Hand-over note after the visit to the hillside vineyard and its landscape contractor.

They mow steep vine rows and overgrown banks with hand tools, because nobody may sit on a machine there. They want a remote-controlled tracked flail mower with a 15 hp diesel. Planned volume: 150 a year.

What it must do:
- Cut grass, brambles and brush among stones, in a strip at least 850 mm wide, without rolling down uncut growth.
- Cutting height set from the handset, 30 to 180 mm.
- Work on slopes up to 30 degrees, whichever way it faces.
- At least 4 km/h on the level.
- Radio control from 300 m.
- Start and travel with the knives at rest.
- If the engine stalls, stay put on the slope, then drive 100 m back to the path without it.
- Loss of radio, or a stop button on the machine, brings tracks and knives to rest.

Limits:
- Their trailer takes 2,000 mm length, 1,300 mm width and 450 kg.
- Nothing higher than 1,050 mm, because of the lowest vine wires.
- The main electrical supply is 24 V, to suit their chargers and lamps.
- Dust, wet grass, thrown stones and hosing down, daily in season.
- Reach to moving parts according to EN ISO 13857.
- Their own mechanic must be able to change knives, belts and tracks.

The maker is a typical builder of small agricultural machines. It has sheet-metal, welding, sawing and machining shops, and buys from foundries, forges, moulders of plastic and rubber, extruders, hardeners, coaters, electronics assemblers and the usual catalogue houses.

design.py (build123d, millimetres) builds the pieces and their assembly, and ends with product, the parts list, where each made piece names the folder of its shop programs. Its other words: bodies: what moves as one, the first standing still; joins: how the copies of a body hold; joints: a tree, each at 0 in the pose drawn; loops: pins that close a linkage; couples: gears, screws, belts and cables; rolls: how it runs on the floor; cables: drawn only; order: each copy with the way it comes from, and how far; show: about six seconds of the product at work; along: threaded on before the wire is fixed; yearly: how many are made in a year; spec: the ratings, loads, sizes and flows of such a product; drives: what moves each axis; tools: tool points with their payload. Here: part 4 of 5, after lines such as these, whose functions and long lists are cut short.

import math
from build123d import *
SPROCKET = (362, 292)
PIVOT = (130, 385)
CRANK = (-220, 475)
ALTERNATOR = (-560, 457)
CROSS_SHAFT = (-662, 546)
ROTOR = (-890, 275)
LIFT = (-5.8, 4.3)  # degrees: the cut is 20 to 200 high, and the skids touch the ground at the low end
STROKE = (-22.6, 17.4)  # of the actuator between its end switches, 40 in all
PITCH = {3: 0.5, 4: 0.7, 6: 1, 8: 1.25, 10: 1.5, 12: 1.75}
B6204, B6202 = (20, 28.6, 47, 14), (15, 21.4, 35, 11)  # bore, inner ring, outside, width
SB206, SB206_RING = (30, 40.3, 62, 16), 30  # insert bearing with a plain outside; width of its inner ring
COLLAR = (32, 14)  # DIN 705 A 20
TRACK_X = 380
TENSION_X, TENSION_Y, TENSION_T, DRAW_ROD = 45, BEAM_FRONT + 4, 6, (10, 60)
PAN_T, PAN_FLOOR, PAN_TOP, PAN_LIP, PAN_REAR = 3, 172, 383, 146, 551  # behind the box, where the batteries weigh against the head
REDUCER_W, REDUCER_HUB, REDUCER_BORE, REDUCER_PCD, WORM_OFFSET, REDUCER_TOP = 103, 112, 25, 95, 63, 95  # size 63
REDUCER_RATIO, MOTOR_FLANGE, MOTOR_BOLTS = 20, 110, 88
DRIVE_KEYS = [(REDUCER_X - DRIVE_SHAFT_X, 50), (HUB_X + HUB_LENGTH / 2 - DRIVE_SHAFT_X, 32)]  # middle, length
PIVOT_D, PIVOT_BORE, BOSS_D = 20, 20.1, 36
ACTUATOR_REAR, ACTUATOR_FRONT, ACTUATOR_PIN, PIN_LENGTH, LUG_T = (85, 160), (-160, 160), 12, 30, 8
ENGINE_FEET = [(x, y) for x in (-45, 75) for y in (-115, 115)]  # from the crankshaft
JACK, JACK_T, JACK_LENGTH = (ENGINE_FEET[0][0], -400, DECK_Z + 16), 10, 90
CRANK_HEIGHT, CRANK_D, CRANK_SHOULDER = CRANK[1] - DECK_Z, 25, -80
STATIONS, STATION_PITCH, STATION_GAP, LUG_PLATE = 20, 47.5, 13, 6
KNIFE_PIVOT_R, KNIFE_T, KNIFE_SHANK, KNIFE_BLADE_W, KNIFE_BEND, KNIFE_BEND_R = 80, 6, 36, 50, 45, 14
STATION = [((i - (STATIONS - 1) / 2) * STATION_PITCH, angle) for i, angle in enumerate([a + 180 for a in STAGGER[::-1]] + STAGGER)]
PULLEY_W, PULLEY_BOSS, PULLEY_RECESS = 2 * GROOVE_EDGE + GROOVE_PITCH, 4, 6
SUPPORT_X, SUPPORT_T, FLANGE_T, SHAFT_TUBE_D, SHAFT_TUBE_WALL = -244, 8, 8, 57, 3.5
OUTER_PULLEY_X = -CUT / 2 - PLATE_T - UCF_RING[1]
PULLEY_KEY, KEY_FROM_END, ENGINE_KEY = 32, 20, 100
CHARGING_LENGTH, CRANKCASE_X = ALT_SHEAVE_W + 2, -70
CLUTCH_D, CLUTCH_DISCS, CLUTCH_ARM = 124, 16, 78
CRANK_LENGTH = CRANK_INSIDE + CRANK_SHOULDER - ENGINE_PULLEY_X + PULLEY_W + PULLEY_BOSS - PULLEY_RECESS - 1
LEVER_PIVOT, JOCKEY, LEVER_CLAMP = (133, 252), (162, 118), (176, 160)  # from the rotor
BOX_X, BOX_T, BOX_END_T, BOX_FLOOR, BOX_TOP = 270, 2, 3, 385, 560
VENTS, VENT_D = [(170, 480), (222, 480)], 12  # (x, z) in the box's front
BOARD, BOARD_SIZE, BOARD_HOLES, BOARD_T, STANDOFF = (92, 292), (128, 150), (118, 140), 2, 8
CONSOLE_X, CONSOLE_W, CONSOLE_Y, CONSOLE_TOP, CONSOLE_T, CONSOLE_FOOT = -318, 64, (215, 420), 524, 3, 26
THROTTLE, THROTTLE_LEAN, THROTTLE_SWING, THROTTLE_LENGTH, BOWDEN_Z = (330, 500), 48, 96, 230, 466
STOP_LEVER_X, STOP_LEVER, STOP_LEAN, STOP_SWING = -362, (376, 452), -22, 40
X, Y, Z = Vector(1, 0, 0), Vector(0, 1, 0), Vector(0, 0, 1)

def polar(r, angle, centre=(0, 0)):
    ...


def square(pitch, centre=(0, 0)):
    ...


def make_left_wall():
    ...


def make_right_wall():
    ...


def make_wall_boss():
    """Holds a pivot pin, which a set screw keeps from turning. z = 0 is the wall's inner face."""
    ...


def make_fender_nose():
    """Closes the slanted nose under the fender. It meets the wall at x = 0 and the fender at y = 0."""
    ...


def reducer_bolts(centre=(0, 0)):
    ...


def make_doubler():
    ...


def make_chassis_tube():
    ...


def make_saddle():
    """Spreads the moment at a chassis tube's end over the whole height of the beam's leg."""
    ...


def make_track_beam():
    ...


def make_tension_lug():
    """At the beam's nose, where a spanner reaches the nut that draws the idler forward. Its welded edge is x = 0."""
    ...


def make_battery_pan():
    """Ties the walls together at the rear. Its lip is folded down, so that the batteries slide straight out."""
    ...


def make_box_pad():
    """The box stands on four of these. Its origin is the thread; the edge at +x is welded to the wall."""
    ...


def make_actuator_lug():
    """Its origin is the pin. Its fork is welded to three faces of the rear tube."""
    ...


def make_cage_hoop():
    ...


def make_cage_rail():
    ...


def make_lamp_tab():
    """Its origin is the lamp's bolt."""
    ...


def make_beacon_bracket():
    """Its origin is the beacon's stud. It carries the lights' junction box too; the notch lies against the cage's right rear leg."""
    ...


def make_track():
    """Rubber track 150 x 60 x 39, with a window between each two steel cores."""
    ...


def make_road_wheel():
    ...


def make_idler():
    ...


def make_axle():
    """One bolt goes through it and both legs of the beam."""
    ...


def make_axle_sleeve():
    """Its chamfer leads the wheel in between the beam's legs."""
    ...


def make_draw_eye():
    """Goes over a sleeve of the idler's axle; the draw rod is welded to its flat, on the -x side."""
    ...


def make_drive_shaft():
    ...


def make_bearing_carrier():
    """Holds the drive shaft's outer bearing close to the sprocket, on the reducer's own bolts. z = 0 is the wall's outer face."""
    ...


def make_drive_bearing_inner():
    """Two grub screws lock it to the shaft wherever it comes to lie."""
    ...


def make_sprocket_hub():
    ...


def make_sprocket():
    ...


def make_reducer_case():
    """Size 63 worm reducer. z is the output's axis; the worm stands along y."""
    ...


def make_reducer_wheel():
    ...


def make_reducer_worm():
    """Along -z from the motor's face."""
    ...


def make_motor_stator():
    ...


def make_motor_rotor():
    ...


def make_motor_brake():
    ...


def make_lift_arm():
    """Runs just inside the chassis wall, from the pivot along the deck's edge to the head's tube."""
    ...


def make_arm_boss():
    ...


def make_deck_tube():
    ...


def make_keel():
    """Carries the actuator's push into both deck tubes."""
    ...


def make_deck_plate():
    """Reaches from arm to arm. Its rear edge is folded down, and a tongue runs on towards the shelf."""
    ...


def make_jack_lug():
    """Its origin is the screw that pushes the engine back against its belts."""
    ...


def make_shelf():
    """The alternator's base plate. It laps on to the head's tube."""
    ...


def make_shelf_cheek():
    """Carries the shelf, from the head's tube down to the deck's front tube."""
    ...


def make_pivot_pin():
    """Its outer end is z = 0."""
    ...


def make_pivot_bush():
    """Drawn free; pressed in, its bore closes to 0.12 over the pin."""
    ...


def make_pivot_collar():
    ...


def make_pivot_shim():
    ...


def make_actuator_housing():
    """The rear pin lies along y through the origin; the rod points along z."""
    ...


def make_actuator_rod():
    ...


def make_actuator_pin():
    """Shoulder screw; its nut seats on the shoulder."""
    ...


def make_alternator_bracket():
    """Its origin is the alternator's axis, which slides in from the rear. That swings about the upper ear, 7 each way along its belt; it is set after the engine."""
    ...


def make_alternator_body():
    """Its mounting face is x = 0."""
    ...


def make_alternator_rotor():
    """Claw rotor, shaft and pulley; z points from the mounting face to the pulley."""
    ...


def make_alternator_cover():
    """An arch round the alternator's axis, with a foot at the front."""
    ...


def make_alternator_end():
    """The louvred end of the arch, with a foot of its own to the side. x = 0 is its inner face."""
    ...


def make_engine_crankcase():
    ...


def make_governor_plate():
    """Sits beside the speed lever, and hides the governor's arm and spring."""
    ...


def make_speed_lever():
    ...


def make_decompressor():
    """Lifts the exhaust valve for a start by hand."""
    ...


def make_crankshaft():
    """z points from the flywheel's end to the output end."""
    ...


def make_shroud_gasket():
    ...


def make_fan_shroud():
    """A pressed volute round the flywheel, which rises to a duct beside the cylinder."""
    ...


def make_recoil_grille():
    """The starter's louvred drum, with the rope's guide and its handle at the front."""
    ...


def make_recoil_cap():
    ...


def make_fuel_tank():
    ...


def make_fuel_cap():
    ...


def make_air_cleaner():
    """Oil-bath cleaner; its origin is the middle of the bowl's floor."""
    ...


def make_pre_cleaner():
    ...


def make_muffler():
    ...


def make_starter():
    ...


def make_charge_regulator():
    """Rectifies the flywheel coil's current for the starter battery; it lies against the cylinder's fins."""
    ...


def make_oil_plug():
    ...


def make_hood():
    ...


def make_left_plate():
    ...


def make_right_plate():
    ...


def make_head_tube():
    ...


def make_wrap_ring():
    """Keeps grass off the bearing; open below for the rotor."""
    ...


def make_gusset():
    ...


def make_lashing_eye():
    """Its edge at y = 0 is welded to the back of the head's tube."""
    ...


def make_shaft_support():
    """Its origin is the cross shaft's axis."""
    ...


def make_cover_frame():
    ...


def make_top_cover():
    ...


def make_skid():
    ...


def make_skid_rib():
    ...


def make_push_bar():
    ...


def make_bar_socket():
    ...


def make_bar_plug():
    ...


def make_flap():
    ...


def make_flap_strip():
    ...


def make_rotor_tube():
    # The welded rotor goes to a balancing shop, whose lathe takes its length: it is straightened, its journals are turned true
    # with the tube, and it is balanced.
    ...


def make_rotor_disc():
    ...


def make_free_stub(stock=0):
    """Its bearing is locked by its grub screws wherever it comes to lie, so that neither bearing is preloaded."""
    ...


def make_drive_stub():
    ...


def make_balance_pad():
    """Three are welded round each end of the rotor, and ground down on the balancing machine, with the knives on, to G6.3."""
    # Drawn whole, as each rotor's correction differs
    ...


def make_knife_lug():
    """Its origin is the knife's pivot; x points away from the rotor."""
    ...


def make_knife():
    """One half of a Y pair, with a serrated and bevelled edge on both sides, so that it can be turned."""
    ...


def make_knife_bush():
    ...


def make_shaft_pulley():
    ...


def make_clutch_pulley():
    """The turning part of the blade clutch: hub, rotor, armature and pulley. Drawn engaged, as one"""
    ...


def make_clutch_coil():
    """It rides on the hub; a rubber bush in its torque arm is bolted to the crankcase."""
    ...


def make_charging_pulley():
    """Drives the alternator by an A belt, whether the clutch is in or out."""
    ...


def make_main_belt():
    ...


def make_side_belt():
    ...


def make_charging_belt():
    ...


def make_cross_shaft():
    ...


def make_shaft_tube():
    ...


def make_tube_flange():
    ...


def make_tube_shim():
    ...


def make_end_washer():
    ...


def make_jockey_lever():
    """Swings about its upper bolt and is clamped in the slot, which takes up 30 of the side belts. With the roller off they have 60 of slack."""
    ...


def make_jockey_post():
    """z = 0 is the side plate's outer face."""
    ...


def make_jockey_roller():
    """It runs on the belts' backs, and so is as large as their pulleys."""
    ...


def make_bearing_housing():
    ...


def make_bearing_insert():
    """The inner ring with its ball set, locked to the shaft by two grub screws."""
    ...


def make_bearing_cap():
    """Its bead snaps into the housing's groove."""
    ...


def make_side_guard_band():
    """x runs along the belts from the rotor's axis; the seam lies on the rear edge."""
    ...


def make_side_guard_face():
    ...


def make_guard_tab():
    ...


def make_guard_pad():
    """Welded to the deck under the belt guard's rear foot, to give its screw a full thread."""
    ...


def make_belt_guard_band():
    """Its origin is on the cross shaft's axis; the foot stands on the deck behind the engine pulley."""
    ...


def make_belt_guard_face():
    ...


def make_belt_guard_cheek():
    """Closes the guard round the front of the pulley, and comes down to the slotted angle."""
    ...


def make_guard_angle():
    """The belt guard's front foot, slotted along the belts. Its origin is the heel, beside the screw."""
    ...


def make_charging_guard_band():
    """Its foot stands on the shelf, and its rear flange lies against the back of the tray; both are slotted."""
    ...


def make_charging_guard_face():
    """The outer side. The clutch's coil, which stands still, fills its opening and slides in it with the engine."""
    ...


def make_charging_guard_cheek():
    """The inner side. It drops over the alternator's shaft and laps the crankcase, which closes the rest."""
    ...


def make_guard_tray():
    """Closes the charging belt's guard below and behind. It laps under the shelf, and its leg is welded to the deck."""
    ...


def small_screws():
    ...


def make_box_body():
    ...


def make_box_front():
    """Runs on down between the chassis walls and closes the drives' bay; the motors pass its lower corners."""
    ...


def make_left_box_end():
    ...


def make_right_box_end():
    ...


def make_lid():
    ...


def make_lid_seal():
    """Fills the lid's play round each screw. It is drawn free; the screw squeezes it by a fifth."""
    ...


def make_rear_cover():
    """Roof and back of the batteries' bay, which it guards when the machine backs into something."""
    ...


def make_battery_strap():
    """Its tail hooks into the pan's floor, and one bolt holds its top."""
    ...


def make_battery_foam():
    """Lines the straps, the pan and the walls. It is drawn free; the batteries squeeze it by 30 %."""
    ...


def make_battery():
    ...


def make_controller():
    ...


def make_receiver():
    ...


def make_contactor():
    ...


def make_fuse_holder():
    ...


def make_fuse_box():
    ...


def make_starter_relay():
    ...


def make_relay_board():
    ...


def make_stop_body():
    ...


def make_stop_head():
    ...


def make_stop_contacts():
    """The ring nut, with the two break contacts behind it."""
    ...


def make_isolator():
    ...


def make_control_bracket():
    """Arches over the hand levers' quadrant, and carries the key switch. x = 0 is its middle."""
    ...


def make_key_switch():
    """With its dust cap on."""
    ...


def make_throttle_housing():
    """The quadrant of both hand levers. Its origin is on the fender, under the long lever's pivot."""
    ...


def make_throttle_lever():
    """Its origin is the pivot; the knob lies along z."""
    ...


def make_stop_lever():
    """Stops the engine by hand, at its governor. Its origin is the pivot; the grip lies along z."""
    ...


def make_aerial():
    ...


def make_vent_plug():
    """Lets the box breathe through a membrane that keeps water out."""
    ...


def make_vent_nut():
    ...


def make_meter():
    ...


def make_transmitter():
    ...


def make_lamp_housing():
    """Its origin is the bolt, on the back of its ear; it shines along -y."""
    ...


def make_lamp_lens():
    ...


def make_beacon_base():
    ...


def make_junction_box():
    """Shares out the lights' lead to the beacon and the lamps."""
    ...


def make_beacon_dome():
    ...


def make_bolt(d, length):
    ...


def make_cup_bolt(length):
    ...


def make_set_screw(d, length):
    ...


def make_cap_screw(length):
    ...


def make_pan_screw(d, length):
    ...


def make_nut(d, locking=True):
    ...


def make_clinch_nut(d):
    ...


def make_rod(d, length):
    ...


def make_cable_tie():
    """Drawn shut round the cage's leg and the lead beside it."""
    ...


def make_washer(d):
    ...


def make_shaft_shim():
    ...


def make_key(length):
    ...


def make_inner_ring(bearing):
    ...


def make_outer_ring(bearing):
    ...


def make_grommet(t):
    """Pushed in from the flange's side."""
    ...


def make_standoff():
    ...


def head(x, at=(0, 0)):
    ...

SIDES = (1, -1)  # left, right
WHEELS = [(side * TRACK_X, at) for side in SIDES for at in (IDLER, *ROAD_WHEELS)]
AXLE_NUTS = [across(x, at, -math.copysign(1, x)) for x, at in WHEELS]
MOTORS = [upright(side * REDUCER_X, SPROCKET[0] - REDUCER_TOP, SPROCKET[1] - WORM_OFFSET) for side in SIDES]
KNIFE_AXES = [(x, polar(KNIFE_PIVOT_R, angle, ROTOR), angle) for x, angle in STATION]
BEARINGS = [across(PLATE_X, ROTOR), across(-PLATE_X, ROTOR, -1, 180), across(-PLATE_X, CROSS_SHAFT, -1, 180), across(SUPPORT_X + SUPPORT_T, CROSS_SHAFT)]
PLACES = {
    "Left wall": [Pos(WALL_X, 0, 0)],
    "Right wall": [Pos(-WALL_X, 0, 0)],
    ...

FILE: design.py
# Screws as (standard, thread, length), nuts as (standard, thread).
# Each screw that has no lock nut goes in with medium-strength thread locker, which the joins leave out
FASTENERS = {
    "Axle bolt": ("ISO4017", 12, 150), "Axle nut": ("ISO7040", 12), "Jack screw": ("ISO4017", 10, JACK_LENGTH), "Jack nut": ("ISO4032", 10),
    "Clutch bolt": ("ISO4017", 10, 60), "Collar screw": ("ISO4026", 6, 6), "Boss screw": ("ISO4026", 6, 8), "Bracket screw": ("ISO4017", 6, 10),
    "Draw rod": ("ROD", *DRAW_ROD), "Tension nut": ("ISO7040", DRAW_ROD[0]), "Reducer bolt": ("ISO4017", 8, 35),
    "Motor screw": ("ISO4762", 6, 20), "Sprocket bolt": ("ISO4017", 8, 30), "Pivot bolt": ("ISO4017", 10, 20), "Alternator bolt": ("ISO4017", 8, 35),
    "Alternator nut": ("ISO7040", 8), "Alternator screw": ("ISO7045", 6, 10), "Engine bolt": ("ISO4017", 10, 25), "Cover screw": ("ISO4762", 6, 10),
    "Skid nut": ("ISO7040", 10), "Bar screw": ("ISO4017", 8, 25), "Bar nut": ("ISO4032", 8),
    "Flap bolt": ("ISO4017", 6, 20), "Flap nut": ("ISO7040", 6), "Knife bolt": ("ISO4017", 12, 45), "Knife nut": ("ISO7040", 12),
    "Rotor bearing nut": ("ISO7040", 10), "Shaft bearing bolt": ("ISO4017", 10, 45),
    "Shaft bearing nut": ("ISO7040", 10), "Jockey bolt": ("ISO4017", 8, 20), "Lever bolt": ("ISO4017", 10, 30),
    "Lever nut": ("ISO7040", 10), "Guard bolt": ("ISO4017", 6, 10), "Guard screw": ("ISO4017", 6, 10), "Box bolt": ("ISO4017", 6, 12),
    "Lid screw": ("ISO7045", 6, 12), "Rear screw": ("ISO7045", 6, 12), "Strap bolt": ("ISO4017", 6, 12),
    "Unit screw": ("ISO7045", 4, 8), "Board screw": ("ISO7045", 3, 6), "Aerial nut": ("ISO4032", 10), "Lamp bolt": ("ISO4017", 6, 20),
    "Lamp nut": ("ISO7040", 6), "Beacon nut": ("ISO7040", 10), "Actuator nut": ("ISO7040", 10), "Unit nut": ("CLINCH", 4),
    **{name: ("CLINCH", 6) for name in ("Hood nut", "Lid nut", "Rear nut", "Strap nut", "Tray nut")},
}
CUP_BOLTS = {"Skid bolt": 25, "Rotor bearing bolt": 35}  # lengths; their low heads lie beside the end knives


def placed(name, piece):
    return [place * piece for place in PLACES[name]]


def fastened(name):
    standard, d, *length = FASTENERS[name]
    if standard == "CLINCH":
        return placed(name, make_clinch_nut(d))
    if not length:
        return placed(name, make_nut(d, locking=standard == "ISO7040"))
    if standard == "ISO4762":
        return placed(name, make_cap_screw(*length))
    return placed(name, {"ISO4017": make_bolt, "ISO7045": make_pan_screw, "ISO4026": make_set_screw, "ROD": make_rod}[standard](d, *length))


if __name__ == "__main__":
    assembly = Compound(children=[
        *placed("Left wall", make_left_wall()),  # Left wall
        *placed("Right wall", make_right_wall()),  # Right wall
        *placed("Wall boss", make_wall_boss()),  # Wall boss
        *placed("Fender nose", make_fender_nose()),  # Fender nose
        *placed("Chassis tube", make_chassis_tube()),  # Chassis tube
        *placed("Doubler", make_doubler()),  # Doubler
        *placed("Track beam", make_track_beam()),  # Track beam
        *placed("Saddle", make_saddle()),  # Saddle
        *placed("Tension lug", make_tension_lug()),  # Tension lug
        *placed("Battery pan", make_battery_pan()),  # Battery pan
        *placed("Box pad", make_box_pad()),  # Box pad
        *placed("Actuator lug", make_actuator_lug()),  # Actuator lug
        *placed("Cage hoop", make_cage_hoop()),  # Cage hoop
        *placed("Cage rail", make_cage_rail()),  # Cage rail
        *placed("Lamp tab", make_lamp_tab()),  # Lamp tab
        *placed("Beacon bracket", make_beacon_bracket()),  # Beacon bracket
        *placed("Track", make_track()),  # Track
        *placed("Idler", make_idler()),  # Idler
        *placed("Road wheel", make_road_wheel()),  # Road wheel
        *placed("Axle", make_axle()),  # Axle
        *placed("Wheel bearing inner", make_inner_ring(B6204)),  # Wheel bearing inner
        *placed("Wheel bearing outer", make_outer_ring(B6204)),  # Wheel bearing outer
        *placed("Axle sleeve", make_axle_sleeve()),  # Axle sleeve
        *placed("Axle washer", make_washer(12)),  # Axle washer
        *fastened("Axle bolt"),  # Axle bolt
        *fastened("Axle nut"),  # Axle nut
        *placed("Draw eye", make_draw_eye()),  # Draw eye
        *fastened("Draw rod"),  # Draw rod
        *fastened("Tension nut"),  # Tension nut
        *placed("Reducer case", make_reducer_case()),  # Reducer case
        *placed("Reducer wheel", make_reducer_wheel()),  # Reducer wheel
        *placed("Reducer worm", make_reducer_worm()),  # Reducer worm
        *fastened("Reducer bolt"),  # Reducer bolt
        *placed("Bearing carrier", make_bearing_carrier()),  # Bearing carrier
        *placed("Drive bearing inner", make_drive_bearing_inner()),  # Drive bearing inner
        *placed("Drive bearing outer", make_outer_ring(SB206)),  # Drive bearing outer
        *placed("Motor stator", make_motor_stator()),  # Motor stator
        *placed("Motor rotor", make_motor_rotor()),  # Motor rotor
        *placed("Motor brake", make_motor_brake()),  # Motor brake
        *fastened("Motor screw"),  # Motor screw
        *placed("Drive shaft", make_drive_shaft()),  # Drive shaft
        *placed("Reducer key", make_key(DRIVE_KEYS[0][1])),  # Reducer key
        *placed("Hub key", make_key(DRIVE_KEYS[1][1])),  # Hub key
        *placed("Sprocket hub", make_sprocket_hub()),  # Sprocket hub
        *placed("Sprocket", make_sprocket()),  # Sprocket
        *fastened("Sprocket bolt"),  # Sprocket bolt
        *placed("Lift arm", make_lift_arm()),  # Lift arm
        *placed("Deck tube", make_deck_tube()),  # Deck tube
        *placed("Keel", make_keel()),  # Keel
        *placed("Deck plate", make_deck_plate()),  # Deck plate
        *placed("Jack lug", make_jack_lug()),  # Jack lug
        *fastened("Jack screw"),  # Jack screw
        *fastened("Jack nut"),  # Jack nut
        *placed("Shelf", make_shelf()),  # Shelf
        *placed("Shelf cheek", make_shelf_cheek()),  # Shelf cheek
        *placed("Arm boss", make_arm_boss()),  # Arm boss
        *placed("Pivot bush", make_pivot_bush()),  # Pivot bush
        *placed("Pivot shim", make_pivot_shim()),  # Pivot shim
        *placed("Pivot collar", make_pivot_collar()),  # Pivot collar
        *fastened("Collar screw"),  # Collar screw
        *placed("Pivot pin", make_pivot_pin()),  # Pivot pin
        *fastened("Boss screw"),  # Boss screw
        *placed("Pivot washer", make_end_washer()),  # Pivot washer
        *fastened("Pivot bolt"),  # Pivot bolt
        *placed("Actuator housing", make_actuator_housing()),  # Actuator housing
        *placed("Actuator rod", make_actuator_rod()),  # Actuator rod
        *placed("Actuator pin", make_actuator_pin()),  # Actuator pin
        *fastened("Actuator nut"),  # Actuator nut
        *placed("Alternator bracket", make_alternator_bracket()),  # Alternator bracket
        *placed("Alternator body", make_alternator_body()),  # Alternator body
        *placed("Alternator rotor", make_alternator_rotor()),  # Alternator rotor
        *fastened("Alternator bolt"),  # Alternator bolt
        *fastened("Alternator nut"),  # Alternator nut
        *placed("Alternator cover", make_alternator_cover()),  # Alternator cover
        *placed("Alternator end", make_alternator_end()),  # Alternator end
        *fastened("Alternator screw"),  # Alternator screw
        *placed("Engine crankcase", make_engine_crankcase()),  # Engine crankcase
        *placed("Crankshaft", make_crankshaft()),  # Crankshaft
        *placed("Governor plate", make_governor_plate()),  # Governor plate
        *placed("Speed lever", make_speed_lever()),  # Speed lever
        *placed("Decompressor", make_decompressor()),  # Decompressor
        *placed("Shroud gasket", make_shroud_gasket()),  # Shroud gasket
        *placed("Fan shroud", make_fan_shroud()),  # Fan shroud
        *placed("Recoil grille", make_recoil_grille()),  # Recoil grille
        *placed("Recoil cap", make_recoil_cap()),  # Recoil cap
        *placed("Fuel tank", make_fuel_tank()),  # Fuel tank
        *placed("Fuel cap", make_fuel_cap()),  # Fuel cap
        *placed("Air cleaner", make_air_cleaner()),  # Air cleaner
        *placed("Pre-cleaner", make_pre_cleaner()),  # Pre-cleaner
        *placed("Muffler", make_muffler()),  # Muffler
        *placed("Starter", make_starter()),  # Starter
        *placed("Charge regulator", make_charge_regulator()),  # Charge regulator
        *placed("Oil plug", make_oil_plug()),  # Oil plug
        *placed("Engine washer", make_washer(10)),  # Engine washer
        *fastened("Engine bolt"),  # Engine bolt
        *placed("Hood", make_hood()),  # Hood
        *placed("Left plate", make_left_plate()),  # Left plate
        *placed("Right plate", make_right_plate()),  # Right plate
        *placed("Head tube", make_head_tube()),  # Head tube
        *placed("Wrap ring", make_wrap_ring()),  # Wrap ring
        *placed("Gusset", make_gusset()),  # Gusset
        *placed("Lashing eye", make_lashing_eye()),  # Lashing eye
        *placed("Shaft support", make_shaft_support()),  # Shaft support
        *placed("Cover frame", make_cover_frame()),  # Cover frame
        *placed("Top cover", make_top_cover()),  # Top cover
        *fastened("Cover screw"),  # Cover screw
        *fastened("Hood nut"),  # Hood nut
        *placed("Skid", make_skid()),  # Skid
        *placed("Skid rib", make_skid_rib()),  # Skid rib
        *placed("Skid bolt", make_cup_bolt(CUP_BOLTS["Skid bolt"])),  # Skid bolt
        *fastened("Skid nut"),  # Skid nut
        *placed("Push bar", make_push_bar()),  # Push bar
        *placed("Bar plug", make_bar_plug()),  # Bar plug
        *placed("Bar socket", make_bar_socket()),  # Bar socket
        *fastened("Bar screw"),  # Bar screw
        *fastened("Bar nut"),  # Bar nut
        *placed("Flap", make_flap()),  # Flap
        *placed("Flap strip", make_flap_strip()),  # Flap strip
        *fastened("Flap bolt"),  # Flap bolt
        *fastened("Flap nut"),  # Flap nut
        *placed("Rotor tube", make_rotor_tube()),  # Rotor tube
        *placed("Rotor disc", make_rotor_disc()),  # Rotor disc
        *placed("Free stub", make_free_stub()),  # Free stub
        *placed("Drive stub", make_drive_stub()),  # Drive stub
        *placed("Balance pad", make_balance_pad()),  # Balance pad
        *placed("Knife lug", make_knife_lug()),  # Knife lug
        *placed("Knife", make_knife()),  # Knife
        *placed("Knife bush", make_knife_bush()),  # Knife bush
        *fastened("Knife bolt"),  # Knife bolt
        *fastened("Knife nut"),  # Knife nut
        *placed("Bearing housing", make_bearing_housing()),  # Bearing housing
        *placed("Bearing insert", make_bearing_insert()),  # Bearing insert
        *placed("Bearing cap", make_bearing_cap()),  # Bearing cap
        *placed("Rotor bearing bolt", make_cup_bolt(CUP_BOLTS["Rotor bearing bolt"])),  # Rotor bearing bolt
        *fastened("Rotor bearing nut"),  # Rotor bearing nut
        *fastened("Shaft bearing bolt"),  # Shaft bearing bolt
        *fastened("Shaft bearing nut"),  # Shaft bearing nut
        *placed("Cross shaft", make_cross_shaft()),  # Cross shaft
        *placed("Shaft tube", make_shaft_tube()),  # Shaft tube
        *placed("Tube flange", make_tube_flange()),  # Tube flange
        *placed("Tube shim", make_tube_shim()),  # Tube shim
        *placed("Shaft shim", make_shaft_shim()),  # Shaft shim
        *placed("Shaft pulley", make_shaft_pulley()),  # Shaft pulley
        *placed("Clutch pulley", make_clutch_pulley()),  # Clutch pulley
        *placed("Clutch coil", make_clutch_coil()),  # Clutch coil
        *fastened("Clutch bolt"),  # Clutch bolt
        *placed("Charging pulley", make_charging_pulley()),  # Charging pulley
        *placed("Pulley key", make_key(PULLEY_KEY)),  # Pulley key
        *placed("Engine key", make_key(ENGINE_KEY)),  # Engine key
        *placed("End washer", make_end_washer()),  # End washer
        *placed("End bolt", make_bolt(10, 20)),  # End bolt
        *placed("Main belt", make_main_belt()),  # Main belt
        *placed("Side belt", make_side_belt()),  # Side belt
        *placed("Charging belt", make_charging_belt()),  # Charging belt
        *placed("Jockey lever", make_jockey_lever()),  # Jockey lever
        *placed("Jockey post", make_jockey_post()),  # Jockey post
        *placed("Jockey roller", make_jockey_roller()),  # Jockey roller
        *placed("Jockey bearing inner", make_inner_ring(B6202)),  # Jockey bearing inner
        *placed("Jockey bearing outer", make_outer_ring(B6202)),  # Jockey bearing outer
        *placed("Jockey washer", make_washer(8)),  # Jockey washer
        *fastened("Jockey bolt"),  # Jockey bolt
        *fastened("Lever bolt"),  # Lever bolt
        *fastened("Lever nut"),  # Lever nut
        *placed("Side guard band", make_side_guard_band()),  # Side guard band
        *placed("Side guard face", make_side_guard_face()),  # Side guard face
        *placed("Guard tab", make_guard_tab()),  # Guard tab
        *fastened("Guard bolt"),  # Guard bolt
        *placed("Belt guard band", make_belt_guard_band()),  # Belt guard band
        *placed("Belt guard face", make_belt_guard_face()),  # Belt guard face
        *placed("Belt guard cheek", make_belt_guard_cheek()),  # Belt guard cheek
        *placed("Guard angle", make_guard_angle()),  # Guard angle
        *placed("Guard pad", make_guard_pad()),  # Guard pad
        *placed("Guard washer", make_washer(6)),  # Guard washer
        *fastened("Guard screw"),  # Guard screw
        *placed("Charging guard band", make_charging_guard_band()),  # Charging guard band
        *placed("Charging guard face", make_charging_guard_face()),  # Charging guard face
        *placed("Charging guard cheek", make_charging_guard_cheek()),  # Charging guard cheek
        *placed("Guard tray", make_guard_tray()),  # Guard tray
        *fastened("Tray nut"),  # Tray nut
        *placed("Box body", make_box_body()),  # Box body
        *placed("Box front", make_box_front()),  # Box front
        *placed("Left box end", make_left_box_end()),  # Left box end
        *placed("Right box end", make_right_box_end()),  # Right box end
        *fastened("Box bolt"),  # Box bolt
        *placed("Box washer", make_washer(6)),  # Box washer
        *placed("Lid", make_lid()),  # Lid
        *fastened("Lid screw"),  # Lid screw
        *placed("Lid seal", make_lid_seal()),  # Lid seal
        *fastened("Lid nut"),  # Lid nut
        *placed("Rear cover", make_rear_cover()),  # Rear cover
        *fastened("Rear screw"),  # Rear screw
        *fastened("Rear nut"),  # Rear nut
        *placed("Battery", make_battery()),  # Battery
        *placed("Battery strap", make_battery_strap()),  # Battery strap
        *fastened("Strap bolt"),  # Strap bolt
        *fastened("Strap nut"),  # Strap nut
        *placed("Battery foam", make_battery_foam()),  # Battery foam
        *placed("Controller", make_controller()),  # Controller
        *placed("Receiver", make_receiver()),  # Receiver
        *placed("Contactor", make_contactor()),  # Contactor
        *placed("Fuse holder", make_fuse_holder()),  # Fuse holder
        *placed("Fuse box", make_fuse_box()),  # Fuse box
        *placed("Starter relay", make_starter_relay()),  # Starter relay
        *fastened("Unit nut"),  # Unit nut
        *fastened("Unit screw"),  # Unit screw
        *placed("Standoff", make_standoff()),  # Standoff
        *placed("Relay board", make_relay_board()),  # Relay board
        *fastened("Board screw"),  # Board screw
        *placed("Stop button body", make_stop_body()),  # Stop button body
        *placed("Stop button head", make_stop_head()),  # Stop button head
        *placed("Stop button contacts", make_stop_contacts()),  # Stop button contacts
        *placed("Isolator", make_isolator()),  # Isolator
        *placed("Control bracket", make_control_bracket()),  # Control bracket
        *fastened("Bracket screw"),  # Bracket screw
        *placed("Key switch", make_key_switch()),  # Key switch
        *placed("Key switch contacts", make_stop_contacts()),  # Key switch contacts
        *placed("Throttle housing", make_throttle_housing()),  # Throttle housing
        *placed("Throttle lever", make_throttle_lever()),  # Throttle lever
        *placed("Stop lever", make_stop_lever()),  # Stop lever
        *placed("Aerial", make_aerial()),  # Aerial
        *fastened("Aerial nut"),  # Aerial nut
        *placed("Meter", make_meter()),  # Meter
        *placed("Vent plug", make_vent_plug()),  # Vent plug
        *placed("Vent nut", make_vent_nut()),  # Vent nut
        *placed("Box grommet", make_grommet(BOX_T)),  # Box grommet
        *placed("Wall grommet", make_grommet(PAN_T)),  # Wall grommet
        *placed("Transmitter", make_transmitter()),  # Transmitter
        *placed("Lamp housing", make_lamp_housing()),  # Lamp housing
        *placed("Lamp lens", make_lamp_lens()),  # Lamp lens
        *fastened("Lamp bolt"),  # Lamp bolt
        *fastened("Lamp nut"),  # Lamp nut
        *placed("Beacon base", make_beacon_base()),  # Beacon base
        *placed("Beacon dome", make_beacon_dome()),  # Beacon dome
        *placed("Junction box", make_junction_box()),  # Junction box
        *fastened("Beacon nut"),  # Beacon nut
        *placed("Cable tie", make_cable_tie()),  # Cable tie
    ])


# ================================================================ the product
GREY, DARK, RED = "#8b8e92 paint", "#33353a paint", "#a3172f paint"
S235, S355, C45 = "mild steel S235", "structural steel S355", "steel C45"
MADE = [
    (S235, GREY, ["Left wall", "Right wall", "Fender nose", "Doubler", "Saddle", "Tension lug", "Battery pan", "Box pad", "Deck plate", "Jack lug", "Shelf",
                  "Shelf cheek", "Guard pad", "Lashing eye", "Wall boss", "Arm boss", "Alternator bracket", "Wrap ring", "Gusset", "Shaft support",
                  "Bar socket", "Box body", "Box front", "Left box end", "Right box end", "Lid", "Rear cover", "Control bracket", "Guard tray"]),
    (S355, GREY, ["Track beam", "Chassis tube", "Deck tube", "Head tube", "Actuator lug", "Lift arm", "Keel", "Hood", "Left plate", "Right plate"]),
    (S235, DARK, ["Cage hoop", "Cage rail", "Lamp tab", "Beacon bracket", "Alternator cover", "Alternator end", "Cover frame", "Top cover",
                  "Shaft tube", "Tube flange", "Side guard band", "Side guard face", "Guard tab", "Belt guard band", "Belt guard face", "Belt guard cheek",
                  "Guard angle", "Charging guard band", "Charging guard face", "Charging guard cheek"]),
    (S355, DARK, ["Push bar", "Skid", "Skid rib", "Rotor tube", "Rotor disc", "Free stub", "Drive stub", "Balance pad", "Knife lug"]),
    (S235, "zinc steel", ["Axle sleeve", "Draw eye", "Flap strip", "End washer", "Jockey lever", "Jockey post", "Battery strap", "Tube shim"]),
    (C45, "zinc steel", ["Axle", "Drive shaft", "Sprocket hub", "Cross shaft"]),
    ("ductile iron", DARK, ["Idler", "Road wheel", "Bearing carrier"]),
    (C45, "blackened steel", ["Knife", "Knife bush"]),
    ("wear steel 450 HB", "black paint", ["Sprocket"]),
    ("hardened shaft steel", "chrome", ["Pivot pin"]),
    ("aluminium A356", "aluminium", ["Shaft pulley", "Jockey roller"]),
    ("aluminium 6061-T6", "aluminium", ["Charging pulley"]),
    ("rubber", "black rubber", ["Flap"]),
    ("FR4", "green", ["Relay board"]),
]
DIESEL = "air-cooled diesel engine 532 cc, 15 hp at 3600 rpm, keyed shaft 25 x 113, with 12 V starter, charging coil, rectifier-regulator and fuel stop valve"
CLUTCH = "electromagnetic blade clutch with spring brake, 24 V 52 W, 80 N m, bore 25, two B grooves 112"
LEVER = "twin hand lever for throttle and engine stop, on torque hinges, with Bowden cables"
KEYED = "key switch with dust cap, for a 22 mm hole, 1 NO 24 V 10 A"
INSERT = "sealed insert ball bearing CSB206, 30 x 62 x 16, with grub screws"
REDUCER = "worm gearbox size 63, 20:1, hollow shaft 25, for 3000 rpm in and 130 N m out"
MOTOR = "brushless motor 24 V 850 W at 3000 rpm, 2.7 N m rated and 7.5 N m peak, IP65, with Hall sensors and 3.5 N m spring brake"
LINEAR = "electric linear actuator 24 V, 10000 N moving and 20000 N at rest, 3 mm/s, stroke 40, self-locking, with end switches"
DYNAMO = "self-exciting alternator 28 V 100 A with regulator and A pulley"
UCF = "four-bolt flange bearing UCF206, bore 30, with grub screws and grease nipple"
STOPPER = "emergency stop button, mushroom 40, for a 22 mm hole, 2 NC 24 V 10 A"
VENT = "screw-in membrane vent M12 x 1.5 with seal and nut, IP67"
YELLOW_ZINC = {"material": "bolt steel 23MnB4", "finish": "brass"}  # steel, plated to the colour of brass
LAMP, FLASHER = "LED work lamp 24 V 18 W", "LED beacon 24 V 6 W, stud M10"


def bought(name, material, finish, grams, **more):
    return {"bought": name, "material": material, "finish": finish, "grams": grams, **more}


def thread(d, start, way, length, male=False, pitch=None):
    return {"male": male, "d": d, "pitch": pitch or PITCH[d], "from": list(start), "to": list(Vector(start) + way * length)}


def ring(size, grams):
    return bought(f"sealed deep-groove ball bearing {size}", "bearing steel 100Cr6", "bright steel", grams)


def key(length):
    return bought(f"parallel key DIN6885 A 8 x 7 x {length}, steel C45", C45, "bright steel", round(0.42 * length))


BOUGHT = {
    "Track": bought("rubber track 150 x 60 x 39 with steel cores", "rubber", "black rubber", 13200, flexible=True),
    "Wheel bearing inner": ring("6204-2RS, 20 x 47 x 14", 36), "Wheel bearing outer": ring("6204-2RS, 20 x 47 x 14", 70),
    "Jockey bearing inner": ring("6202-2RS, 15 x 35 x 11", 15), "Jockey bearing outer": ring("6202-2RS, 15 x 35 x 11", 30),
    "Axle washer": {"bought": "ISO7089 M12"} | YELLOW_ZINC, "Engine washer": {"bought": "ISO7089 M10"}, "Box washer": {"bought": "ISO7089 M6"},
    "Guard washer": {"bought": "ISO7089 M6"},
    "Drive bearing inner": bought(INSERT, "bearing steel 100Cr6", "bright steel", 130), "Drive bearing outer": bought(INSERT, "bearing steel 100Cr6", "bright steel", 120),
    **{name: bought(f"cup head square neck bolt ISO 8678 M10 x {length}, 8.8", grams=round(9 + 0.5 * length), threads=[thread(10, (0, 0, -5), -Z, length - 5, True)],
                    **YELLOW_ZINC) for name, length in CUP_BOLTS.items()},
    "Jockey washer": bought("thick washer DIN7349 8.4 x 21 x 4", "steel", "zinc steel", 9),
    "End bolt": bought("self-locking hexagon bolt M10 x 20, 8.8, with nylon patch", "bolt steel 23MnB4", "zinc steel", 23, threads=[thread(10, (0, 0, 0), -Z, 20, True)]),
    "Reducer case": bought(REDUCER, "aluminium A380", "#56657a paint", 3900, threads=[
        *[thread(8, (*p, side * REDUCER_W / 2), Z * -side, 16) for p in reducer_bolts() for side in SIDES],
        *[thread(6, (a, REDUCER_TOP, b), -Y, 12) for a, b in square(MOTOR_BOLTS, (-WORM_OFFSET, 0))]]),
    "Reducer wheel": bought(REDUCER, "phosphor bronze", "bronze", 1600),
    "Reducer worm": bought(REDUCER, "case-hardening steel 16MnCr5", "bright steel", 700),
    "Motor stator": bought(MOTOR, "aluminium and copper", "aluminium", 3200),
    "Motor rotor": bought(MOTOR, "steel", "bright steel", 1400),
    "Motor brake": bought(MOTOR, "steel", "black paint", 1500),
    "Reducer key": key(DRIVE_KEYS[0][1]), "Hub key": key(DRIVE_KEYS[1][1]), "Pulley key": key(PULLEY_KEY), "Engine key": key(ENGINE_KEY),
    "Pivot bush": bought("flanged plain bush 20 x 23 x 21.5, flange 30, plastic", "filled pa6 with solid lubricant", "dark grey plastic", 4),
    "Pivot shim": bought("shim ring DIN988 20 x 28 x 1.9", "steel", "bright steel", 4.5),
    "Pivot collar": bought("set collar DIN705 A 20, 32 x 14, for an M6 set screw", "steel", "zinc steel", 52,
                           threads=[thread(6, (COLLAR[0] / 2, 0, COLLAR[1] / 2), -X, (COLLAR[0] - PIVOT_D) / 2)]),
    "Actuator housing": bought(LINEAR, "aluminium and zinc", "aluminium", 3600),
    "Actuator rod": bought(LINEAR, "stainless steel", "chrome", 900),
    "Actuator pin": bought("socket shoulder screw 12 x 30 with M10 thread, 12.9", "alloy steel 42CrMo4", "blackened steel", 52,
                           threads=[thread(10, (0, 0, -PIN_LENGTH), -Z, 16, True)]),
    "Alternator body": bought(DYNAMO, "aluminium and copper", DARK, 3600),
    "Alternator rotor": bought(DYNAMO, "steel", "zinc steel", 2500),
    "Engine crankcase": bought(DIESEL, "aluminium A380", "aluminium", 24000, threads=[
        *[thread(10, (x, y, -CRANK_HEIGHT), Z, 22) for x, y in ENGINE_FEET], thread(10, (CRANKCASE_X, CLUTCH_ARM, 0), X, 20)]),
    "Charge regulator": bought(DIESEL, "aluminium A380", "aluminium", 200),
    "Shroud gasket": bought(DIESEL, "PA6", "black plastic", 100), "Governor plate": bought(DIESEL, "steel", "black paint", 120),
    "Speed lever": bought(DIESEL, "steel", "zinc steel", 50), "Decompressor": bought(DIESEL, "steel", RED, 30),
    "Clutch pulley": bought(CLUTCH, "steel", "zinc steel", 2900), "Clutch coil": bought(CLUTCH, "steel and copper", "black paint", 1300),
    "Throttle housing": bought(LEVER, "zinc", "black paint", 300), "Throttle lever": bought(LEVER, "steel", "black paint", 80),
    "Stop lever": bought(LEVER, "steel", "black paint", 50),
    "Key switch": bought(KEYED, "PA6", "#2a8fd8 plastic", 30, threads=[thread(22, (0, 0, 0), -Z, 16, True, 1.5)]),
    "Key switch contacts": bought(KEYED, "PA6", "grey plastic", 25, threads=[thread(22, (0, 0, 0), -Z, 14, False, 1.5)]),
    "Crankshaft": bought(DIESEL, "steel", "bright steel", 17000, threads=[thread(10, (0, 0, CRANK_LENGTH), -Z, 24)]),
    "Fan shroud": bought(DIESEL, "steel", RED, 2200), "Recoil grille": bought(DIESEL, "steel", "black paint", 900),
    "Recoil cap": bought(DIESEL, "steel", RED, 400), "Fuel tank": bought(DIESEL, "steel", RED, 2400),
    "Fuel cap": bought(DIESEL, "PA6", "black plastic", 100), "Air cleaner": bought(DIESEL, "steel", "black paint", 1400),

    "Pre-cleaner": bought(DIESEL, "PA6", "grey plastic", 250), "Muffler": bought(DIESEL, "steel", "black paint", 3400),
    "Starter": bought(DIESEL, "steel", "black paint", 3400), "Oil plug": bought(DIESEL, "PA6", "orange plastic", 50),
    "Bar plug": bought("rubber plug for 32 x 2 tube", "rubber", "red rubber", 6),
    "Bearing housing": bought(UCF, "cast iron", "#66737f paint", 900), "Bearing insert": bought(UCF, "bearing steel 100Cr6", "bright steel", 200),
    "Bearing cap": bought("snap-on end cap for UCF206", "PP", "black plastic", 30),
    "Main belt": bought("cogged V-belt BX, 17 x 11, inside length 1250", "rubber", "black rubber", 230, flexible=True),
    "Side belt": bought("cogged V-belt BX, 17 x 11, inside length 1168", "rubber", "black rubber", 215, flexible=True),
    "Charging belt": bought("cogged V-belt AX, 13 x 8, inside length 950", "rubber", "black rubber", 100, flexible=True),
    "Battery": bought("sealed lead-acid battery 12 V 20 Ah, 181 x 77 x 167", "ABS and lead", "black plastic", 6000),
    "Controller": bought("two-channel brushless motor controller 24 V, 2 x 120 A peak, 140 A from the supply at most, with brake outputs", "aluminium", "black paint", 1300),
    "Receiver": bought("radio receiver 24 V, 400 m, 2 proportional and 6 switched outputs, fail-safe, with restart interlock", "ABS", "black plastic", 90),
    "Contactor": bought("DC contactor 24 V 200 A", "PA6", "black plastic", 400),
    "Fuse holder": bought("holder with two slow bolt-down fuses on one busbar, 175 A and 125 A, 32 V", "PA6", "black plastic", 120),
    "Fuse box": bought("blade fuse box with three separate ways, 15 A, 5 A and 40 A, 32 V", "PA6", "black plastic", 60),
    "Starter relay": bought("starter relay 12 V 70 A", "PA6", "black plastic", 70),
    "Shaft shim": bought("shim ring DIN988 30 x 42 x 2", "steel", "bright steel", 11),
    "Battery foam": bought("self-adhesive soft foam strip 20 x 5", "foam", "black rubber", 1),
    "Lid seal": bought("self-adhesive EPDM sealing washer 7 x 18 x 1", "rubber", "black rubber", 0.3),
    "Cable tie": bought("cable tie 4.8 x 200, nylon, 220 N", "PA6", "black plastic", 1, flexible=True),
    "Standoff": {"bought": f"STANDOFF M3x{STANDOFF + BOX_T}"},
    "Stop button body": bought(STOPPER, "PA6", "yellow plastic", 14, threads=[thread(22, (0, 0, 0), -Z, 16, True, 1.5)]),
    "Stop button head": bought(STOPPER, "PA6", "red plastic", 14),
    "Stop button contacts": bought(STOPPER, "PA6", "grey plastic", 32, threads=[thread(22, (0, 0, 0), -Z, 14, False, 1.5)]),
    "Isolator": bought("two-pole battery isolator switch 2 x 200 A, outputs linked, surface mounting", "PA6", "black plastic", 220),
    "Aerial": bought("whip aerial 433 MHz, stud M10", "rubber and brass", "black plastic", 35, threads=[thread(10, (0, 0, 0), -Z, 12, True)]),
    "Meter": bought("snap-in battery voltmeter 24 V, 46 x 26", "ABS", "black plastic", 20),
    "Vent plug": bought(VENT, "PA6", "black plastic", 4, threads=[thread(VENT_D, (0, 0, 0), -Z, 10, True, 1.5)]),
    "Vent nut": bought(VENT, "PA6", "black plastic", 2, threads=[thread(VENT_D, (0, 0, 0), Z, 5, False, 1.5)]),
    "Box grommet": bought("push-in rubber grommet for a 30 mm hole, bore 24, 2 mm panel", "rubber", "black rubber", 4, flexible=True),
    "Wall grommet": bought("push-in rubber grommet for a 30 mm hole, bore 24, 3 mm panel", "rubber", "black rubber", 5, flexible=True),
    "Transmitter": bought("radio transmitter with two sticks and stop button, 400 m", "ABS", "black plastic", 900),
    "Lamp housing": bought(LAMP, "aluminium A380", "black paint", 230), "Lamp lens": bought(LAMP, "PC", "#9a9ca4 plastic", 20),
    "Beacon base": bought(FLASHER, "ABS", "#55585a plastic", 180, threads=[thread(10, (0, 0, 0), -Z, 18, True)]),
    "Beacon dome": bought(FLASHER, "PC", "#f0803c plastic", 70),
    "Junction box": bought("round junction box IP65, 24 V 10 A, with three cable glands and stud M10", "PA6", "#b9babd plastic", 110,
                           threads=[thread(10, (0, 0, 0), -Z, 18, True)]),
}
PIECES = {name: {"folder": name.lower().replace(" ", "_"), "material": material, "finish": finish} for material, finish, names in MADE for name in names}
PIECES["Pivot washer"] = PIECES["End washer"]
PIECES |= BOUGHT
for name, (standard, d, *length) in FASTENERS.items():  # the larger ones are yellow zinc
    PIECES[name] = {"bought": f"{standard} M{d}" + "".join(f"x{n}" for n in length)} | (YELLOW_ZINC if d >= 10 else {"finish": "zinc steel"})
PIECES["Cover screw"]["finish"] = "blackened steel"
PIECES["Bar nut"]["finish"], PIECES["Draw rod"]["finish"] = GREY, "zinc steel"  # welded bare, and coated with what they are welded to


def every(*names):
    return [f"{name}-{i + 1}" for name in names for i in range(len(PLACES[name]))]


def some(name, *numbers):
    return [f"{name}-{n}" for n in numbers]


def joined(how, first, *others):
    return [[first, other, how] for other in others]


def put(copies, way=None, travel=None):
    step = {"put": [copies] if isinstance(copies, str) else copies}
    return step | {"from": list(way), "travel": travel} if way is not None else step


def fit(name, *numbers, travel=70, sign=1):
    """Each copy goes in along its own axis; those that come from one side share a step."""
    ways = {}
    for n in numbers or range(1, len(PLACES[name]) + 1):
        way = tuple(round(sign * c, 6) + 0.0 for c in Plane(PLACES[name][n - 1]).z_dir)
        ways.setdefault(way, []).append(f"{name}-{n}")
    return [put(copies, way, travel) for way, copies in ways.items()]


def group(name, steps, way, travel):
    return [{"group": name, "steps": steps}, put("@" + name, way, travel)]


def hinge(name, on, at, x=0, moves=None, **more):
    return {"name": name, "type": "hinge", "on": on, "moves": moves or name, "at": [x, *at], "axis": [1, 0, 0], **more}


HANDS = [(1, "left", 1), (2, "right", -1)]
WHEEL_NAMES = [f"{hand} {wheel_}" for _, hand, _ in HANDS for wheel_ in ("idler", "front wheel", "middle wheel", "rear wheel")]
WHEEL_COPIES = ["Idler-1", *some("Road wheel", 1, 2, 3), "Idler-2", *some("Road wheel", 4, 5, 6)]
ENGINE_PARTS = ["Engine crankcase", "Fan shroud", "Recoil grille", "Recoil cap", "Fuel tank", "Fuel cap", "Air cleaner", "Pre-cleaner", "Muffler", "Starter",
                "Charge regulator", "Oil plug", "Shroud gasket", "Governor plate", "Speed lever", "Decompressor"]

BODIES = {
    "chassis": every("Left wall", "Right wall"),
    "deck": every(
        "Lift arm", "Deck tube", "Keel", "Deck plate", "Shelf", "Shelf cheek", "Arm boss", "Pivot bush", "Alternator bracket", "Alternator body", "Alternator bolt",
        "Alternator nut", "Alternator cover", "Alternator end", "Alternator screw", *ENGINE_PARTS, "Engine washer", "Engine bolt", "Hood", "Left plate",
        "Right plate", "Head tube", "Wrap ring", "Gusset", "Shaft support", "Cover frame", "Top cover", "Cover screw", "Skid", "Skid rib", "Skid bolt",
        "Skid nut", "Push bar", "Bar plug", "Bar socket", "Bar screw", "Bar nut", "Flap", "Flap strip", "Flap bolt", "Flap nut", "Bearing housing",
        "Bearing cap", "Rotor bearing bolt", "Rotor bearing nut", "Shaft bearing bolt", "Shaft bearing nut", "Shaft tube", "Tube flange", "Main belt",
        "Side belt", "Charging belt", "Jockey lever", "Jockey post", "Jockey bearing inner", "Jockey washer", "Jockey bolt", "Lever bolt", "Lever nut",
        "Side guard band", "Side guard face", "Guard tab", "Guard bolt", "Belt guard band", "Belt guard face", "Belt guard cheek", "Guard screw",
        "Guard pad", "Guard angle", "Guard washer", "Hood nut", "Jack lug", "Jack screw", "Jack nut", "Lashing eye", "Tube shim", "Clutch coil", "Clutch bolt",
        "Charging guard band", "Charging guard face", "Charging guard cheek", "Guard tray", "Tray nut"),
    "throttle": every("Throttle lever"),
    "engine stop": every("Stop lever"),
    "actuator": ["Actuator housing-1", "Actuator pin-1", "Actuator nut-1"],
    "actuator rod": ["Actuator rod-1", "Actuator pin-2", "Actuator nut-2"],
    "crankshaft": every("Crankshaft", "Clutch pulley", "Charging pulley", "Engine key") + ["End washer-4", "End bolt-4"],
    "alternator": every("Alternator rotor"),
    "cross shaft": every("Cross shaft", "Shaft shim") + some("Bearing insert", 3, 4) + [c for n in ("Shaft pulley", "Pulley key", "End washer", "End bolt") for c in some(n, 1, 2)],
    "jockey": every("Jockey roller", "Jockey bearing outer"),
    "rotor": every("Rotor tube", "Rotor disc", "Free stub", "Drive stub", "Balance pad", "Knife lug", "Knife bush", "Knife bolt", "Knife nut") + some("Bearing insert", 1, 2)
    + ["Shaft pulley-3", "Pulley key-3", "End washer-3", "End bolt-3"],
    **{f"knife {i + 1}": [copy] for i, copy in enumerate(every("Knife"))},
    **{name: [copy, *some("Wheel bearing outer", 2 * i + 1, 2 * i + 2)] for i, (name, copy) in enumerate(zip(WHEEL_NAMES, WHEEL_COPIES))},
}
for n, hand, _ in HANDS:
    BODIES[f"{hand} motor"] = [f"Motor rotor-{n}", f"Reducer worm-{n}"]
    BODIES[f"{hand} sprocket"] = ([f"{name}-{n}" for name in ("Reducer wheel", "Drive shaft", "Drive bearing inner", "Reducer key", "Hub key", "Sprocket hub", "Sprocket")]
                                  + some("Sprocket bolt", *range(4 * n - 3, 4 * n + 1)) + some("End washer", 4 + n, 6 + n) + some("End bolt", 4 + n, 6 + n))

JOINS = [  # all welds are MIG fillets
    *joined("weld", "Left wall-1", *every("Chassis tube"), "Doubler-1", "Battery pan-1", "Cage hoop-1", "Fender nose-1", "Wall boss-1", *some("Box pad", 1, 2)),
    *joined("weld", "Right wall-1", *every("Chassis tube"), "Doubler-2", "Battery pan-1", "Cage hoop-2", "Fender nose-2", "Wall boss-2", *some("Box pad", 3, 4)),
    *joined("weld", "Track beam-1", *some("Saddle", 1, 2), *some("Tension lug", 1, 2)),
    *joined("weld", "Track beam-2", *some("Saddle", 3, 4), *some("Tension lug", 3, 4)),
    *joined("weld", "Chassis tube-1", *some("Saddle", 1, 3)), *joined("weld", "Chassis tube-2", *some("Saddle", 2, 4), "Actuator lug-1"),
    *joined("weld", "Cage rail-1", *every("Cage hoop", "Lamp tab")), *joined("weld", "Cage rail-2", *every("Cage hoop")),
    *joined("weld", "Cage hoop-2", "Beacon bracket-1"),
    *[join for n, _, _ in HANDS for join in joined("weld", f"Lift arm-{n}", f"Arm boss-{n}", *every("Deck tube", "Deck plate", "Head tube"))],
    *[join for cheek in every("Shelf cheek") for join in joined("weld", cheek, "Deck tube-2", "Head tube-1", "Shelf-1")],
    *joined("weld", "Keel-1", *every("Deck tube")), *joined("weld", "Deck plate-1", *every("Deck tube", "Jack lug")), *joined("weld", "Shelf-1", "Alternator bracket-1"),
    *joined("weld", "Left plate-1", "Hood-1", "Head tube-1", "Wrap ring-1", "Bar socket-1"),
    *joined("weld", "Right plate-1", "Hood-1", "Head tube-1", "Wrap ring-2", "Bar socket-2", "Gusset-1"),
    *joined("weld", "Bar socket-1", "Bar nut-1"), *joined("weld", "Bar socket-2", "Bar nut-2"),
    *joined("weld", "Head tube-1", "Hood-1", "Gusset-1", "Shaft support-1", "Lashing eye-1", "Shelf-1"),
    *joined("weld", "Cover frame-1", "Top cover-1"), *joined("weld", "Skid-1", "Skid rib-1"), *joined("weld", "Skid-2", "Skid rib-2"),
    *joined("weld", "Rotor tube-1", *every("Rotor disc", "Knife lug", "Balance pad")),
    *joined("weld", "Rotor disc-1", "Free stub-1"), *joined("weld", "Rotor disc-2", "Drive stub-1"),
    *joined("weld", "Shaft tube-1", *every("Tube flange")), *joined("weld", "Jockey lever-1", "Jockey post-1"),
    *joined("weld", "Alternator cover-1", "Alternator end-1"), *joined("weld", "Side guard band-1", "Side guard face-1", *every("Guard tab")),
    *joined("weld", "Belt guard band-1", "Belt guard face-1", "Belt guard cheek-1"), *joined("weld", "Belt guard cheek-1", "Guard angle-1"),
    *joined("weld", "Box body-1", "Box front-1", "Left box end-1", "Right box end-1"), *joined("weld", "Box front-1", "Left box end-1", "Right box end-1"),
    *[join for i, copy in enumerate(WHEEL_COPIES) for join in joined("press", copy, *some("Wheel bearing outer", 2 * i + 1, 2 * i + 2))],
    *joined("press", "Jockey roller-1", *every("Jockey bearing outer")), *[[f"Arm boss-{n}", f"Pivot bush-{n}", "press"] for n, _, _ in HANDS],
    *[[carrier, bearing_, "press"] for carrier, bearing_ in zip(every("Bearing carrier"), every("Drive bearing outer"))],
    *joined("press", "Push bar-1", *every("Bar plug")), *joined("snap", "Bearing housing-1", "Bearing cap-1"),
    *joined("press", "Box body-1", *every("Standoff")), *joined("snap", "Box body-1", "Meter-1"),
    *[[eye, rod, "weld"] for eye, rod in zip(every("Draw eye"), every("Draw rod"))],
    *joined("weld", "Deck plate-1", "Guard pad-1"),
    *joined("weld", "Guard tray-1", "Deck plate-1", "Shelf-1"), *joined("press", "Guard tray-1", "Tray nut-1"),
    *joined("weld", "Charging guard band-1", "Charging guard face-1", "Charging guard cheek-1"),
    *joined("press", "Hood-1", *every("Hood nut")),
    *joined("press", "Battery pan-1", *every("Rear nut")[:4], *every("Strap nut")), *joined("press", "Box body-1", *every("Rear nut")[4:], *every("Unit nut")),
    *joined("press", "Left box end-1", *some("Lid nut", 1, 2)), *joined("press", "Right box end-1", *some("Lid nut", 3, 4)),
    *joined("glue", "Left box end-1", *some("Lid seal", 1, 2)), *joined("glue", "Right box end-1", *some("Lid seal", 3, 4)),
    *[[holder, foam, "glue"] for holder, foam in zip(every("Battery pan") * 3 + every("Battery strap") * 2 + every("Left wall", "Right wall"), every("Battery foam"))],
    *[[tie, "Cage hoop-2", "tie"] for tie in every("Cable tie")],
    *joined("rests", "Transmitter-1", "Lid-1"),  # parked there; the operator carries it while mowing
]

JOINTS = [
    hinge("lift", "chassis", PIVOT, moves="deck", range=list(LIFT)) | {"axis": [-1, 0, 0]},
    hinge("actuator swing", "chassis", ACTUATOR_REAR, moves="actuator", range=[-8, 8]),
    {"name": "actuator stroke", "type": "slide", "on": "actuator", "moves": "actuator rod", "at": [0, *ACTUATOR_FRONT], "axis": [0, -1, 0], "range": list(STROKE)},
    hinge("crankshaft", "deck", CRANK), hinge("alternator", "deck", ALTERNATOR), hinge("cross shaft", "deck", CROSS_SHAFT, SUPPORT_X),
    hinge("rotor", "deck", ROTOR), hinge("jockey", "deck", head(0, JOCKEY)[1:], OUTER_PULLEY_X - PULLEY_W / 2),
    *[hinge(f"knife {2 * i + n}", "rotor", at, x + side * KNIFE_T / 2, slack=True, holds_by="load") for i, (x, at, _) in enumerate(KNIFE_AXES) for n, _, side in HANDS],
    *[hinge(f"{hand} track", "chassis", SPROCKET, side * TRACK_X, moves=f"{hand} sprocket") for _, hand, side in HANDS],
    *[{"name": f"{hand} motor", "type": "hinge", "on": "chassis", "moves": f"{hand} motor", "at": list(MOTORS[n - 1].position), "axis": [0, 1, 0]} for n, hand, _ in HANDS],
    hinge("throttle", "chassis", THROTTLE, CONSOLE_X, range=[-THROTTLE_SWING, 0], holds_by=every("Throttle housing", "Throttle lever")),
    hinge("engine stop", "chassis", STOP_LEVER, STOP_LEVER_X, range=[0, STOP_SWING], holds_by=every("Throttle housing", "Stop lever")),
    *[hinge(name, "chassis", at, x) for name, (x, at) in zip(WHEEL_NAMES, WHEELS)],
]

COUPLES = [
    {"follows": "cross shaft", "drive": "crankshaft", "between": ["Shaft pulley-1", "Clutch pulley-1"], "belt": "Main belt-1"},
    {"follows": "rotor", "drive": "cross shaft", "between": ["Shaft pulley-3", "Shaft pulley-2"], "belt": "Side belt-1"},
    {"follows": "jockey", "drive": "cross shaft", "between": ["Jockey roller-1", "Shaft pulley-2"], "belt": "Side belt-2", "crossed": True},
    {"follows": "alternator", "drive": "crankshaft", "between": ["Alternator rotor-1", "Charging pulley-1"], "belt": "Charging belt-1"},
    *[{"follows": f"{hand} motor", "drive": f"{hand} track", "ratio": REDUCER_RATIO, "between": [f"Reducer worm-{n}", f"Reducer wheel-{n}"], "unit": True} for n, hand, _ in HANDS],
    *[{"follows": WHEEL_NAMES[i], "drive": f"{hand} track", "between": [WHEEL_COPIES[i], f"Sprocket-{n}"], "belt": f"Track-{n}"}
      for n, hand, _ in HANDS for i in range(4 * n - 4, 4 * n)],
]


def chassis_steps():
    steps = [put(every("Chassis tube")), put("Actuator lug-1", -Y, 100)]
    for n, _, side in HANDS:
        steps += group(f"wall {n}", [put(every("Left wall", "Right wall")[n - 1]), put(f"Doubler-{n}", X * -side, 40),
                                     put(some("Box pad", 2 * n - 1, 2 * n), X * -side, 40), put(f"Fender nose-{n}", -Z, 150),
                                     put(f"Wall boss-{n}", X * side, 30)], X * side, 150)
    steps += group("pan", [put("Battery pan-1"), *fit("Strap nut", travel=8), *fit("Rear nut", 1, 2, 3, 4, travel=8)], Y, 150)
    for n, _, side in HANDS:
        steps += group(f"beam {n}", [put(f"Track beam-{n}"), put(some("Tension lug", 2 * n - 1, 2 * n), -Z, 100),
                                     put(some("Saddle", 2 * n - 1, 2 * n), X * -side, 30)], X * side, 150)
    return steps + group("cage", [put(every("Cage rail")), put(every("Lamp tab"), -Z, 50), put("Cage hoop-1", X, 60), put("Cage hoop-2", -X, 60),
                                  put("Beacon bracket-1", (0.7, -0.7, 0), 60)], Z, 60)


def running_gear_steps():
    steps = []
    for n, _, side in HANDS:
        out = X * side
        motor = [put([f"Motor {part}-{n}" for part in ("stator", "rotor", "brake")], -Y, 60), *fit("Motor screw", *range(4 * n - 3, 4 * n + 1))]
        steps += [{"group": f"gearmotor {n}", "steps": [put([f"Reducer {part}-{n}" for part in ("case", "wheel", "worm")]), *motor]},
                  put(f"@gearmotor {n}") | {"path": [list(out * -50), [0, 0, 280]]}]
        steps += group(f"drive shaft {n}", [put(f"Drive shaft-{n}"), *fit("Reducer key", n, travel=20)], out, 160)
        steps += group(f"carrier {n}", [put(f"Bearing carrier-{n}"), put([f"Drive bearing {part}-{n}" for part in ("outer", "inner")], out, 40)], out, 130)
        steps += fit("Reducer bolt", *range(4 * n - 3, 4 * n + 1)) + fit("Hub key", n, travel=20)
        steps += fit("End washer", 6 + n, travel=20) + fit("End bolt", 6 + n, travel=30)
        steps += group(f"sprocket {n}", [put(f"Sprocket hub-{n}"), put(f"Sprocket-{n}", out, 40), *fit("Sprocket bolt", *range(4 * n - 3, 4 * n + 1))], out, 80)
        steps += fit("End washer", 4 + n) + fit("End bolt", 4 + n)
    rods = iter(zip(every("Draw eye"), every("Draw rod")))
    for i, copy in enumerate(WHEEL_COPIES):
        ends = (2 * i + 1, 2 * i + 2)
        parts = [put(copy), put([f"Wheel bearing outer-{ends[0]}", f"Wheel bearing inner-{ends[0]}"], X, 40), put(f"Axle-{i + 1}", -X, 120),
                 put([f"Wheel bearing outer-{ends[1]}", f"Wheel bearing inner-{ends[1]}"], -X, 70), *fit("Axle sleeve", *ends)]
        back = []
        if "Idler" in copy:  # it comes up behind its lugs, and its rods slide forward into them
            back = [[0, 34, 0]]
            for way, (eye, rod) in zip(SIDES, rods):
                parts += group(f"welded {eye}", [put(eye), put(rod, -Y, 20)], X * way, 30)
        steps += [{"group": WHEEL_NAMES[i], "steps": parts}, put("@" + WHEEL_NAMES[i]) | {"path": back + [[0, 0, -180]]}]
        steps += fit("Axle washer", *ends, travel=10) + fit("Axle bolt", i + 1, travel=160)
        steps += [put(f"Axle nut-{i + 1}") | {"path": [list(Plane(AXLE_NUTS[i]).z_dir * 26), [0, 0, -150]]}]
    return steps + fit("Tension nut", travel=25)


def box_steps():
    box = [put("Box body-1"), *fit("Unit nut", travel=8), *fit("Rear nut", 5, 6, 7, 8, travel=8), *fit("Standoff", sign=-1, travel=20), put("Box front-1", -Y, 40),
           *group("left end", [put("Left box end-1"), *fit("Lid nut", 1, 2, travel=8)], X, 30),
           *group("right end", [put("Right box end-1"), *fit("Lid nut", 3, 4, travel=8)], -X, 30), *fit("Box grommet", travel=20),
           *fit("Wall grommet", 4, 5, travel=20), put(every("Controller", "Receiver", "Contactor", "Fuse holder", "Fuse box", "Starter relay"), Z, 200),
           *fit("Unit screw", *range(1, len(small_screws()) + 1), travel=30), put("Relay board-1", Z, 200), *fit("Board screw", travel=30),
           put(every("Stop button body", "Stop button head"), X, 40), put("Stop button contacts-1", -X, 30),
           *fit("Aerial", travel=30), *fit("Aerial nut", travel=20), *fit("Meter", travel=40), *fit("Vent plug", travel=30), *fit("Vent nut", travel=20), *fit("Lid seal", travel=20)]
    last = len(small_screws())
    controls = [put(every("Throttle housing", "Throttle lever", "Stop lever"), Z, 40),
                put(some("Unit screw", last + 3, last + 4)) | {"path": [[0, 0, 15], [60, 0, 0], [0, 0, 200]]},
                {"group": "control bracket", "steps": [put("Control bracket-1"), *fit("Key switch", travel=30), put("Key switch contacts-1", -Z, 30),
                                                       *fit("Wall grommet", 6, travel=20)]},
                put("@control bracket") | {"path": [[80, 0, 0], [0, 0, 300]]}, *fit("Bracket screw", travel=20)]
    steps = [*controls, *fit("Wall grommet", 1, 2, 3, travel=20), *fit("Battery foam", 1, 2, 3, 10, 11, travel=20), *group("box", box, Z, 200),
             *fit("Box washer", travel=20), *fit("Box bolt", travel=25)]
    for n in (1, 2, 3):
        steps += [put(f"Battery-{n}", Y, 120), {"group": f"strap {n}", "steps": [put(f"Battery strap-{n}"), *fit("Battery foam", 3 + n, 6 + n, travel=20)]},
                  put(f"@strap {n}") | {"path": [[0, 0, 32], [0, 120, 0]]}]
    return [*steps, *fit("Strap bolt"), put("Rear cover-1", Y, 120), *fit("Rear screw"),
            put("Isolator-1", Z, 40), put(some("Unit screw", last + 1, last + 2)) | {"path": [[0, 0, 15], [150, 0, 0]]}]


def rotor_steps():
    steps = [put("Rotor tube-1")]
    for n, stub in ((1, "Free stub-1"), (2, "Drive stub-1")):
        steps += group(f"rotor end {n}", [put(f"Rotor disc-{n}"), put(stub, X * SIDES[n - 1], 40)], X * SIDES[n - 1], 50)
    outward = [(0, *polar(1, angle)) for _, angle in STATION]
    steps += [put(some("Knife lug", 2 * i + 1, 2 * i + 2), way, 60) for i, way in enumerate(outward)]
    steps += fit("Balance pad", travel=60)
    for i in sorted(range(STATIONS), key=lambda i: abs(STATION[i][0])):
        steps += group(f"knife pair {i + 1}", [put(f"Knife bush-{i + 1}"), put(f"Knife-{2 * i + 1}", X, 30), put(f"Knife-{2 * i + 2}", -X, 30)], outward[i], 60)
        steps += fit("Knife bolt", i + 1, travel=48) + fit("Knife nut", i + 1, travel=22)
    return steps


def bearing(n):
    return put([f"Bearing housing-{n}", f"Bearing insert-{n}"], Plane(BEARINGS[n - 1]).z_dir, 110)
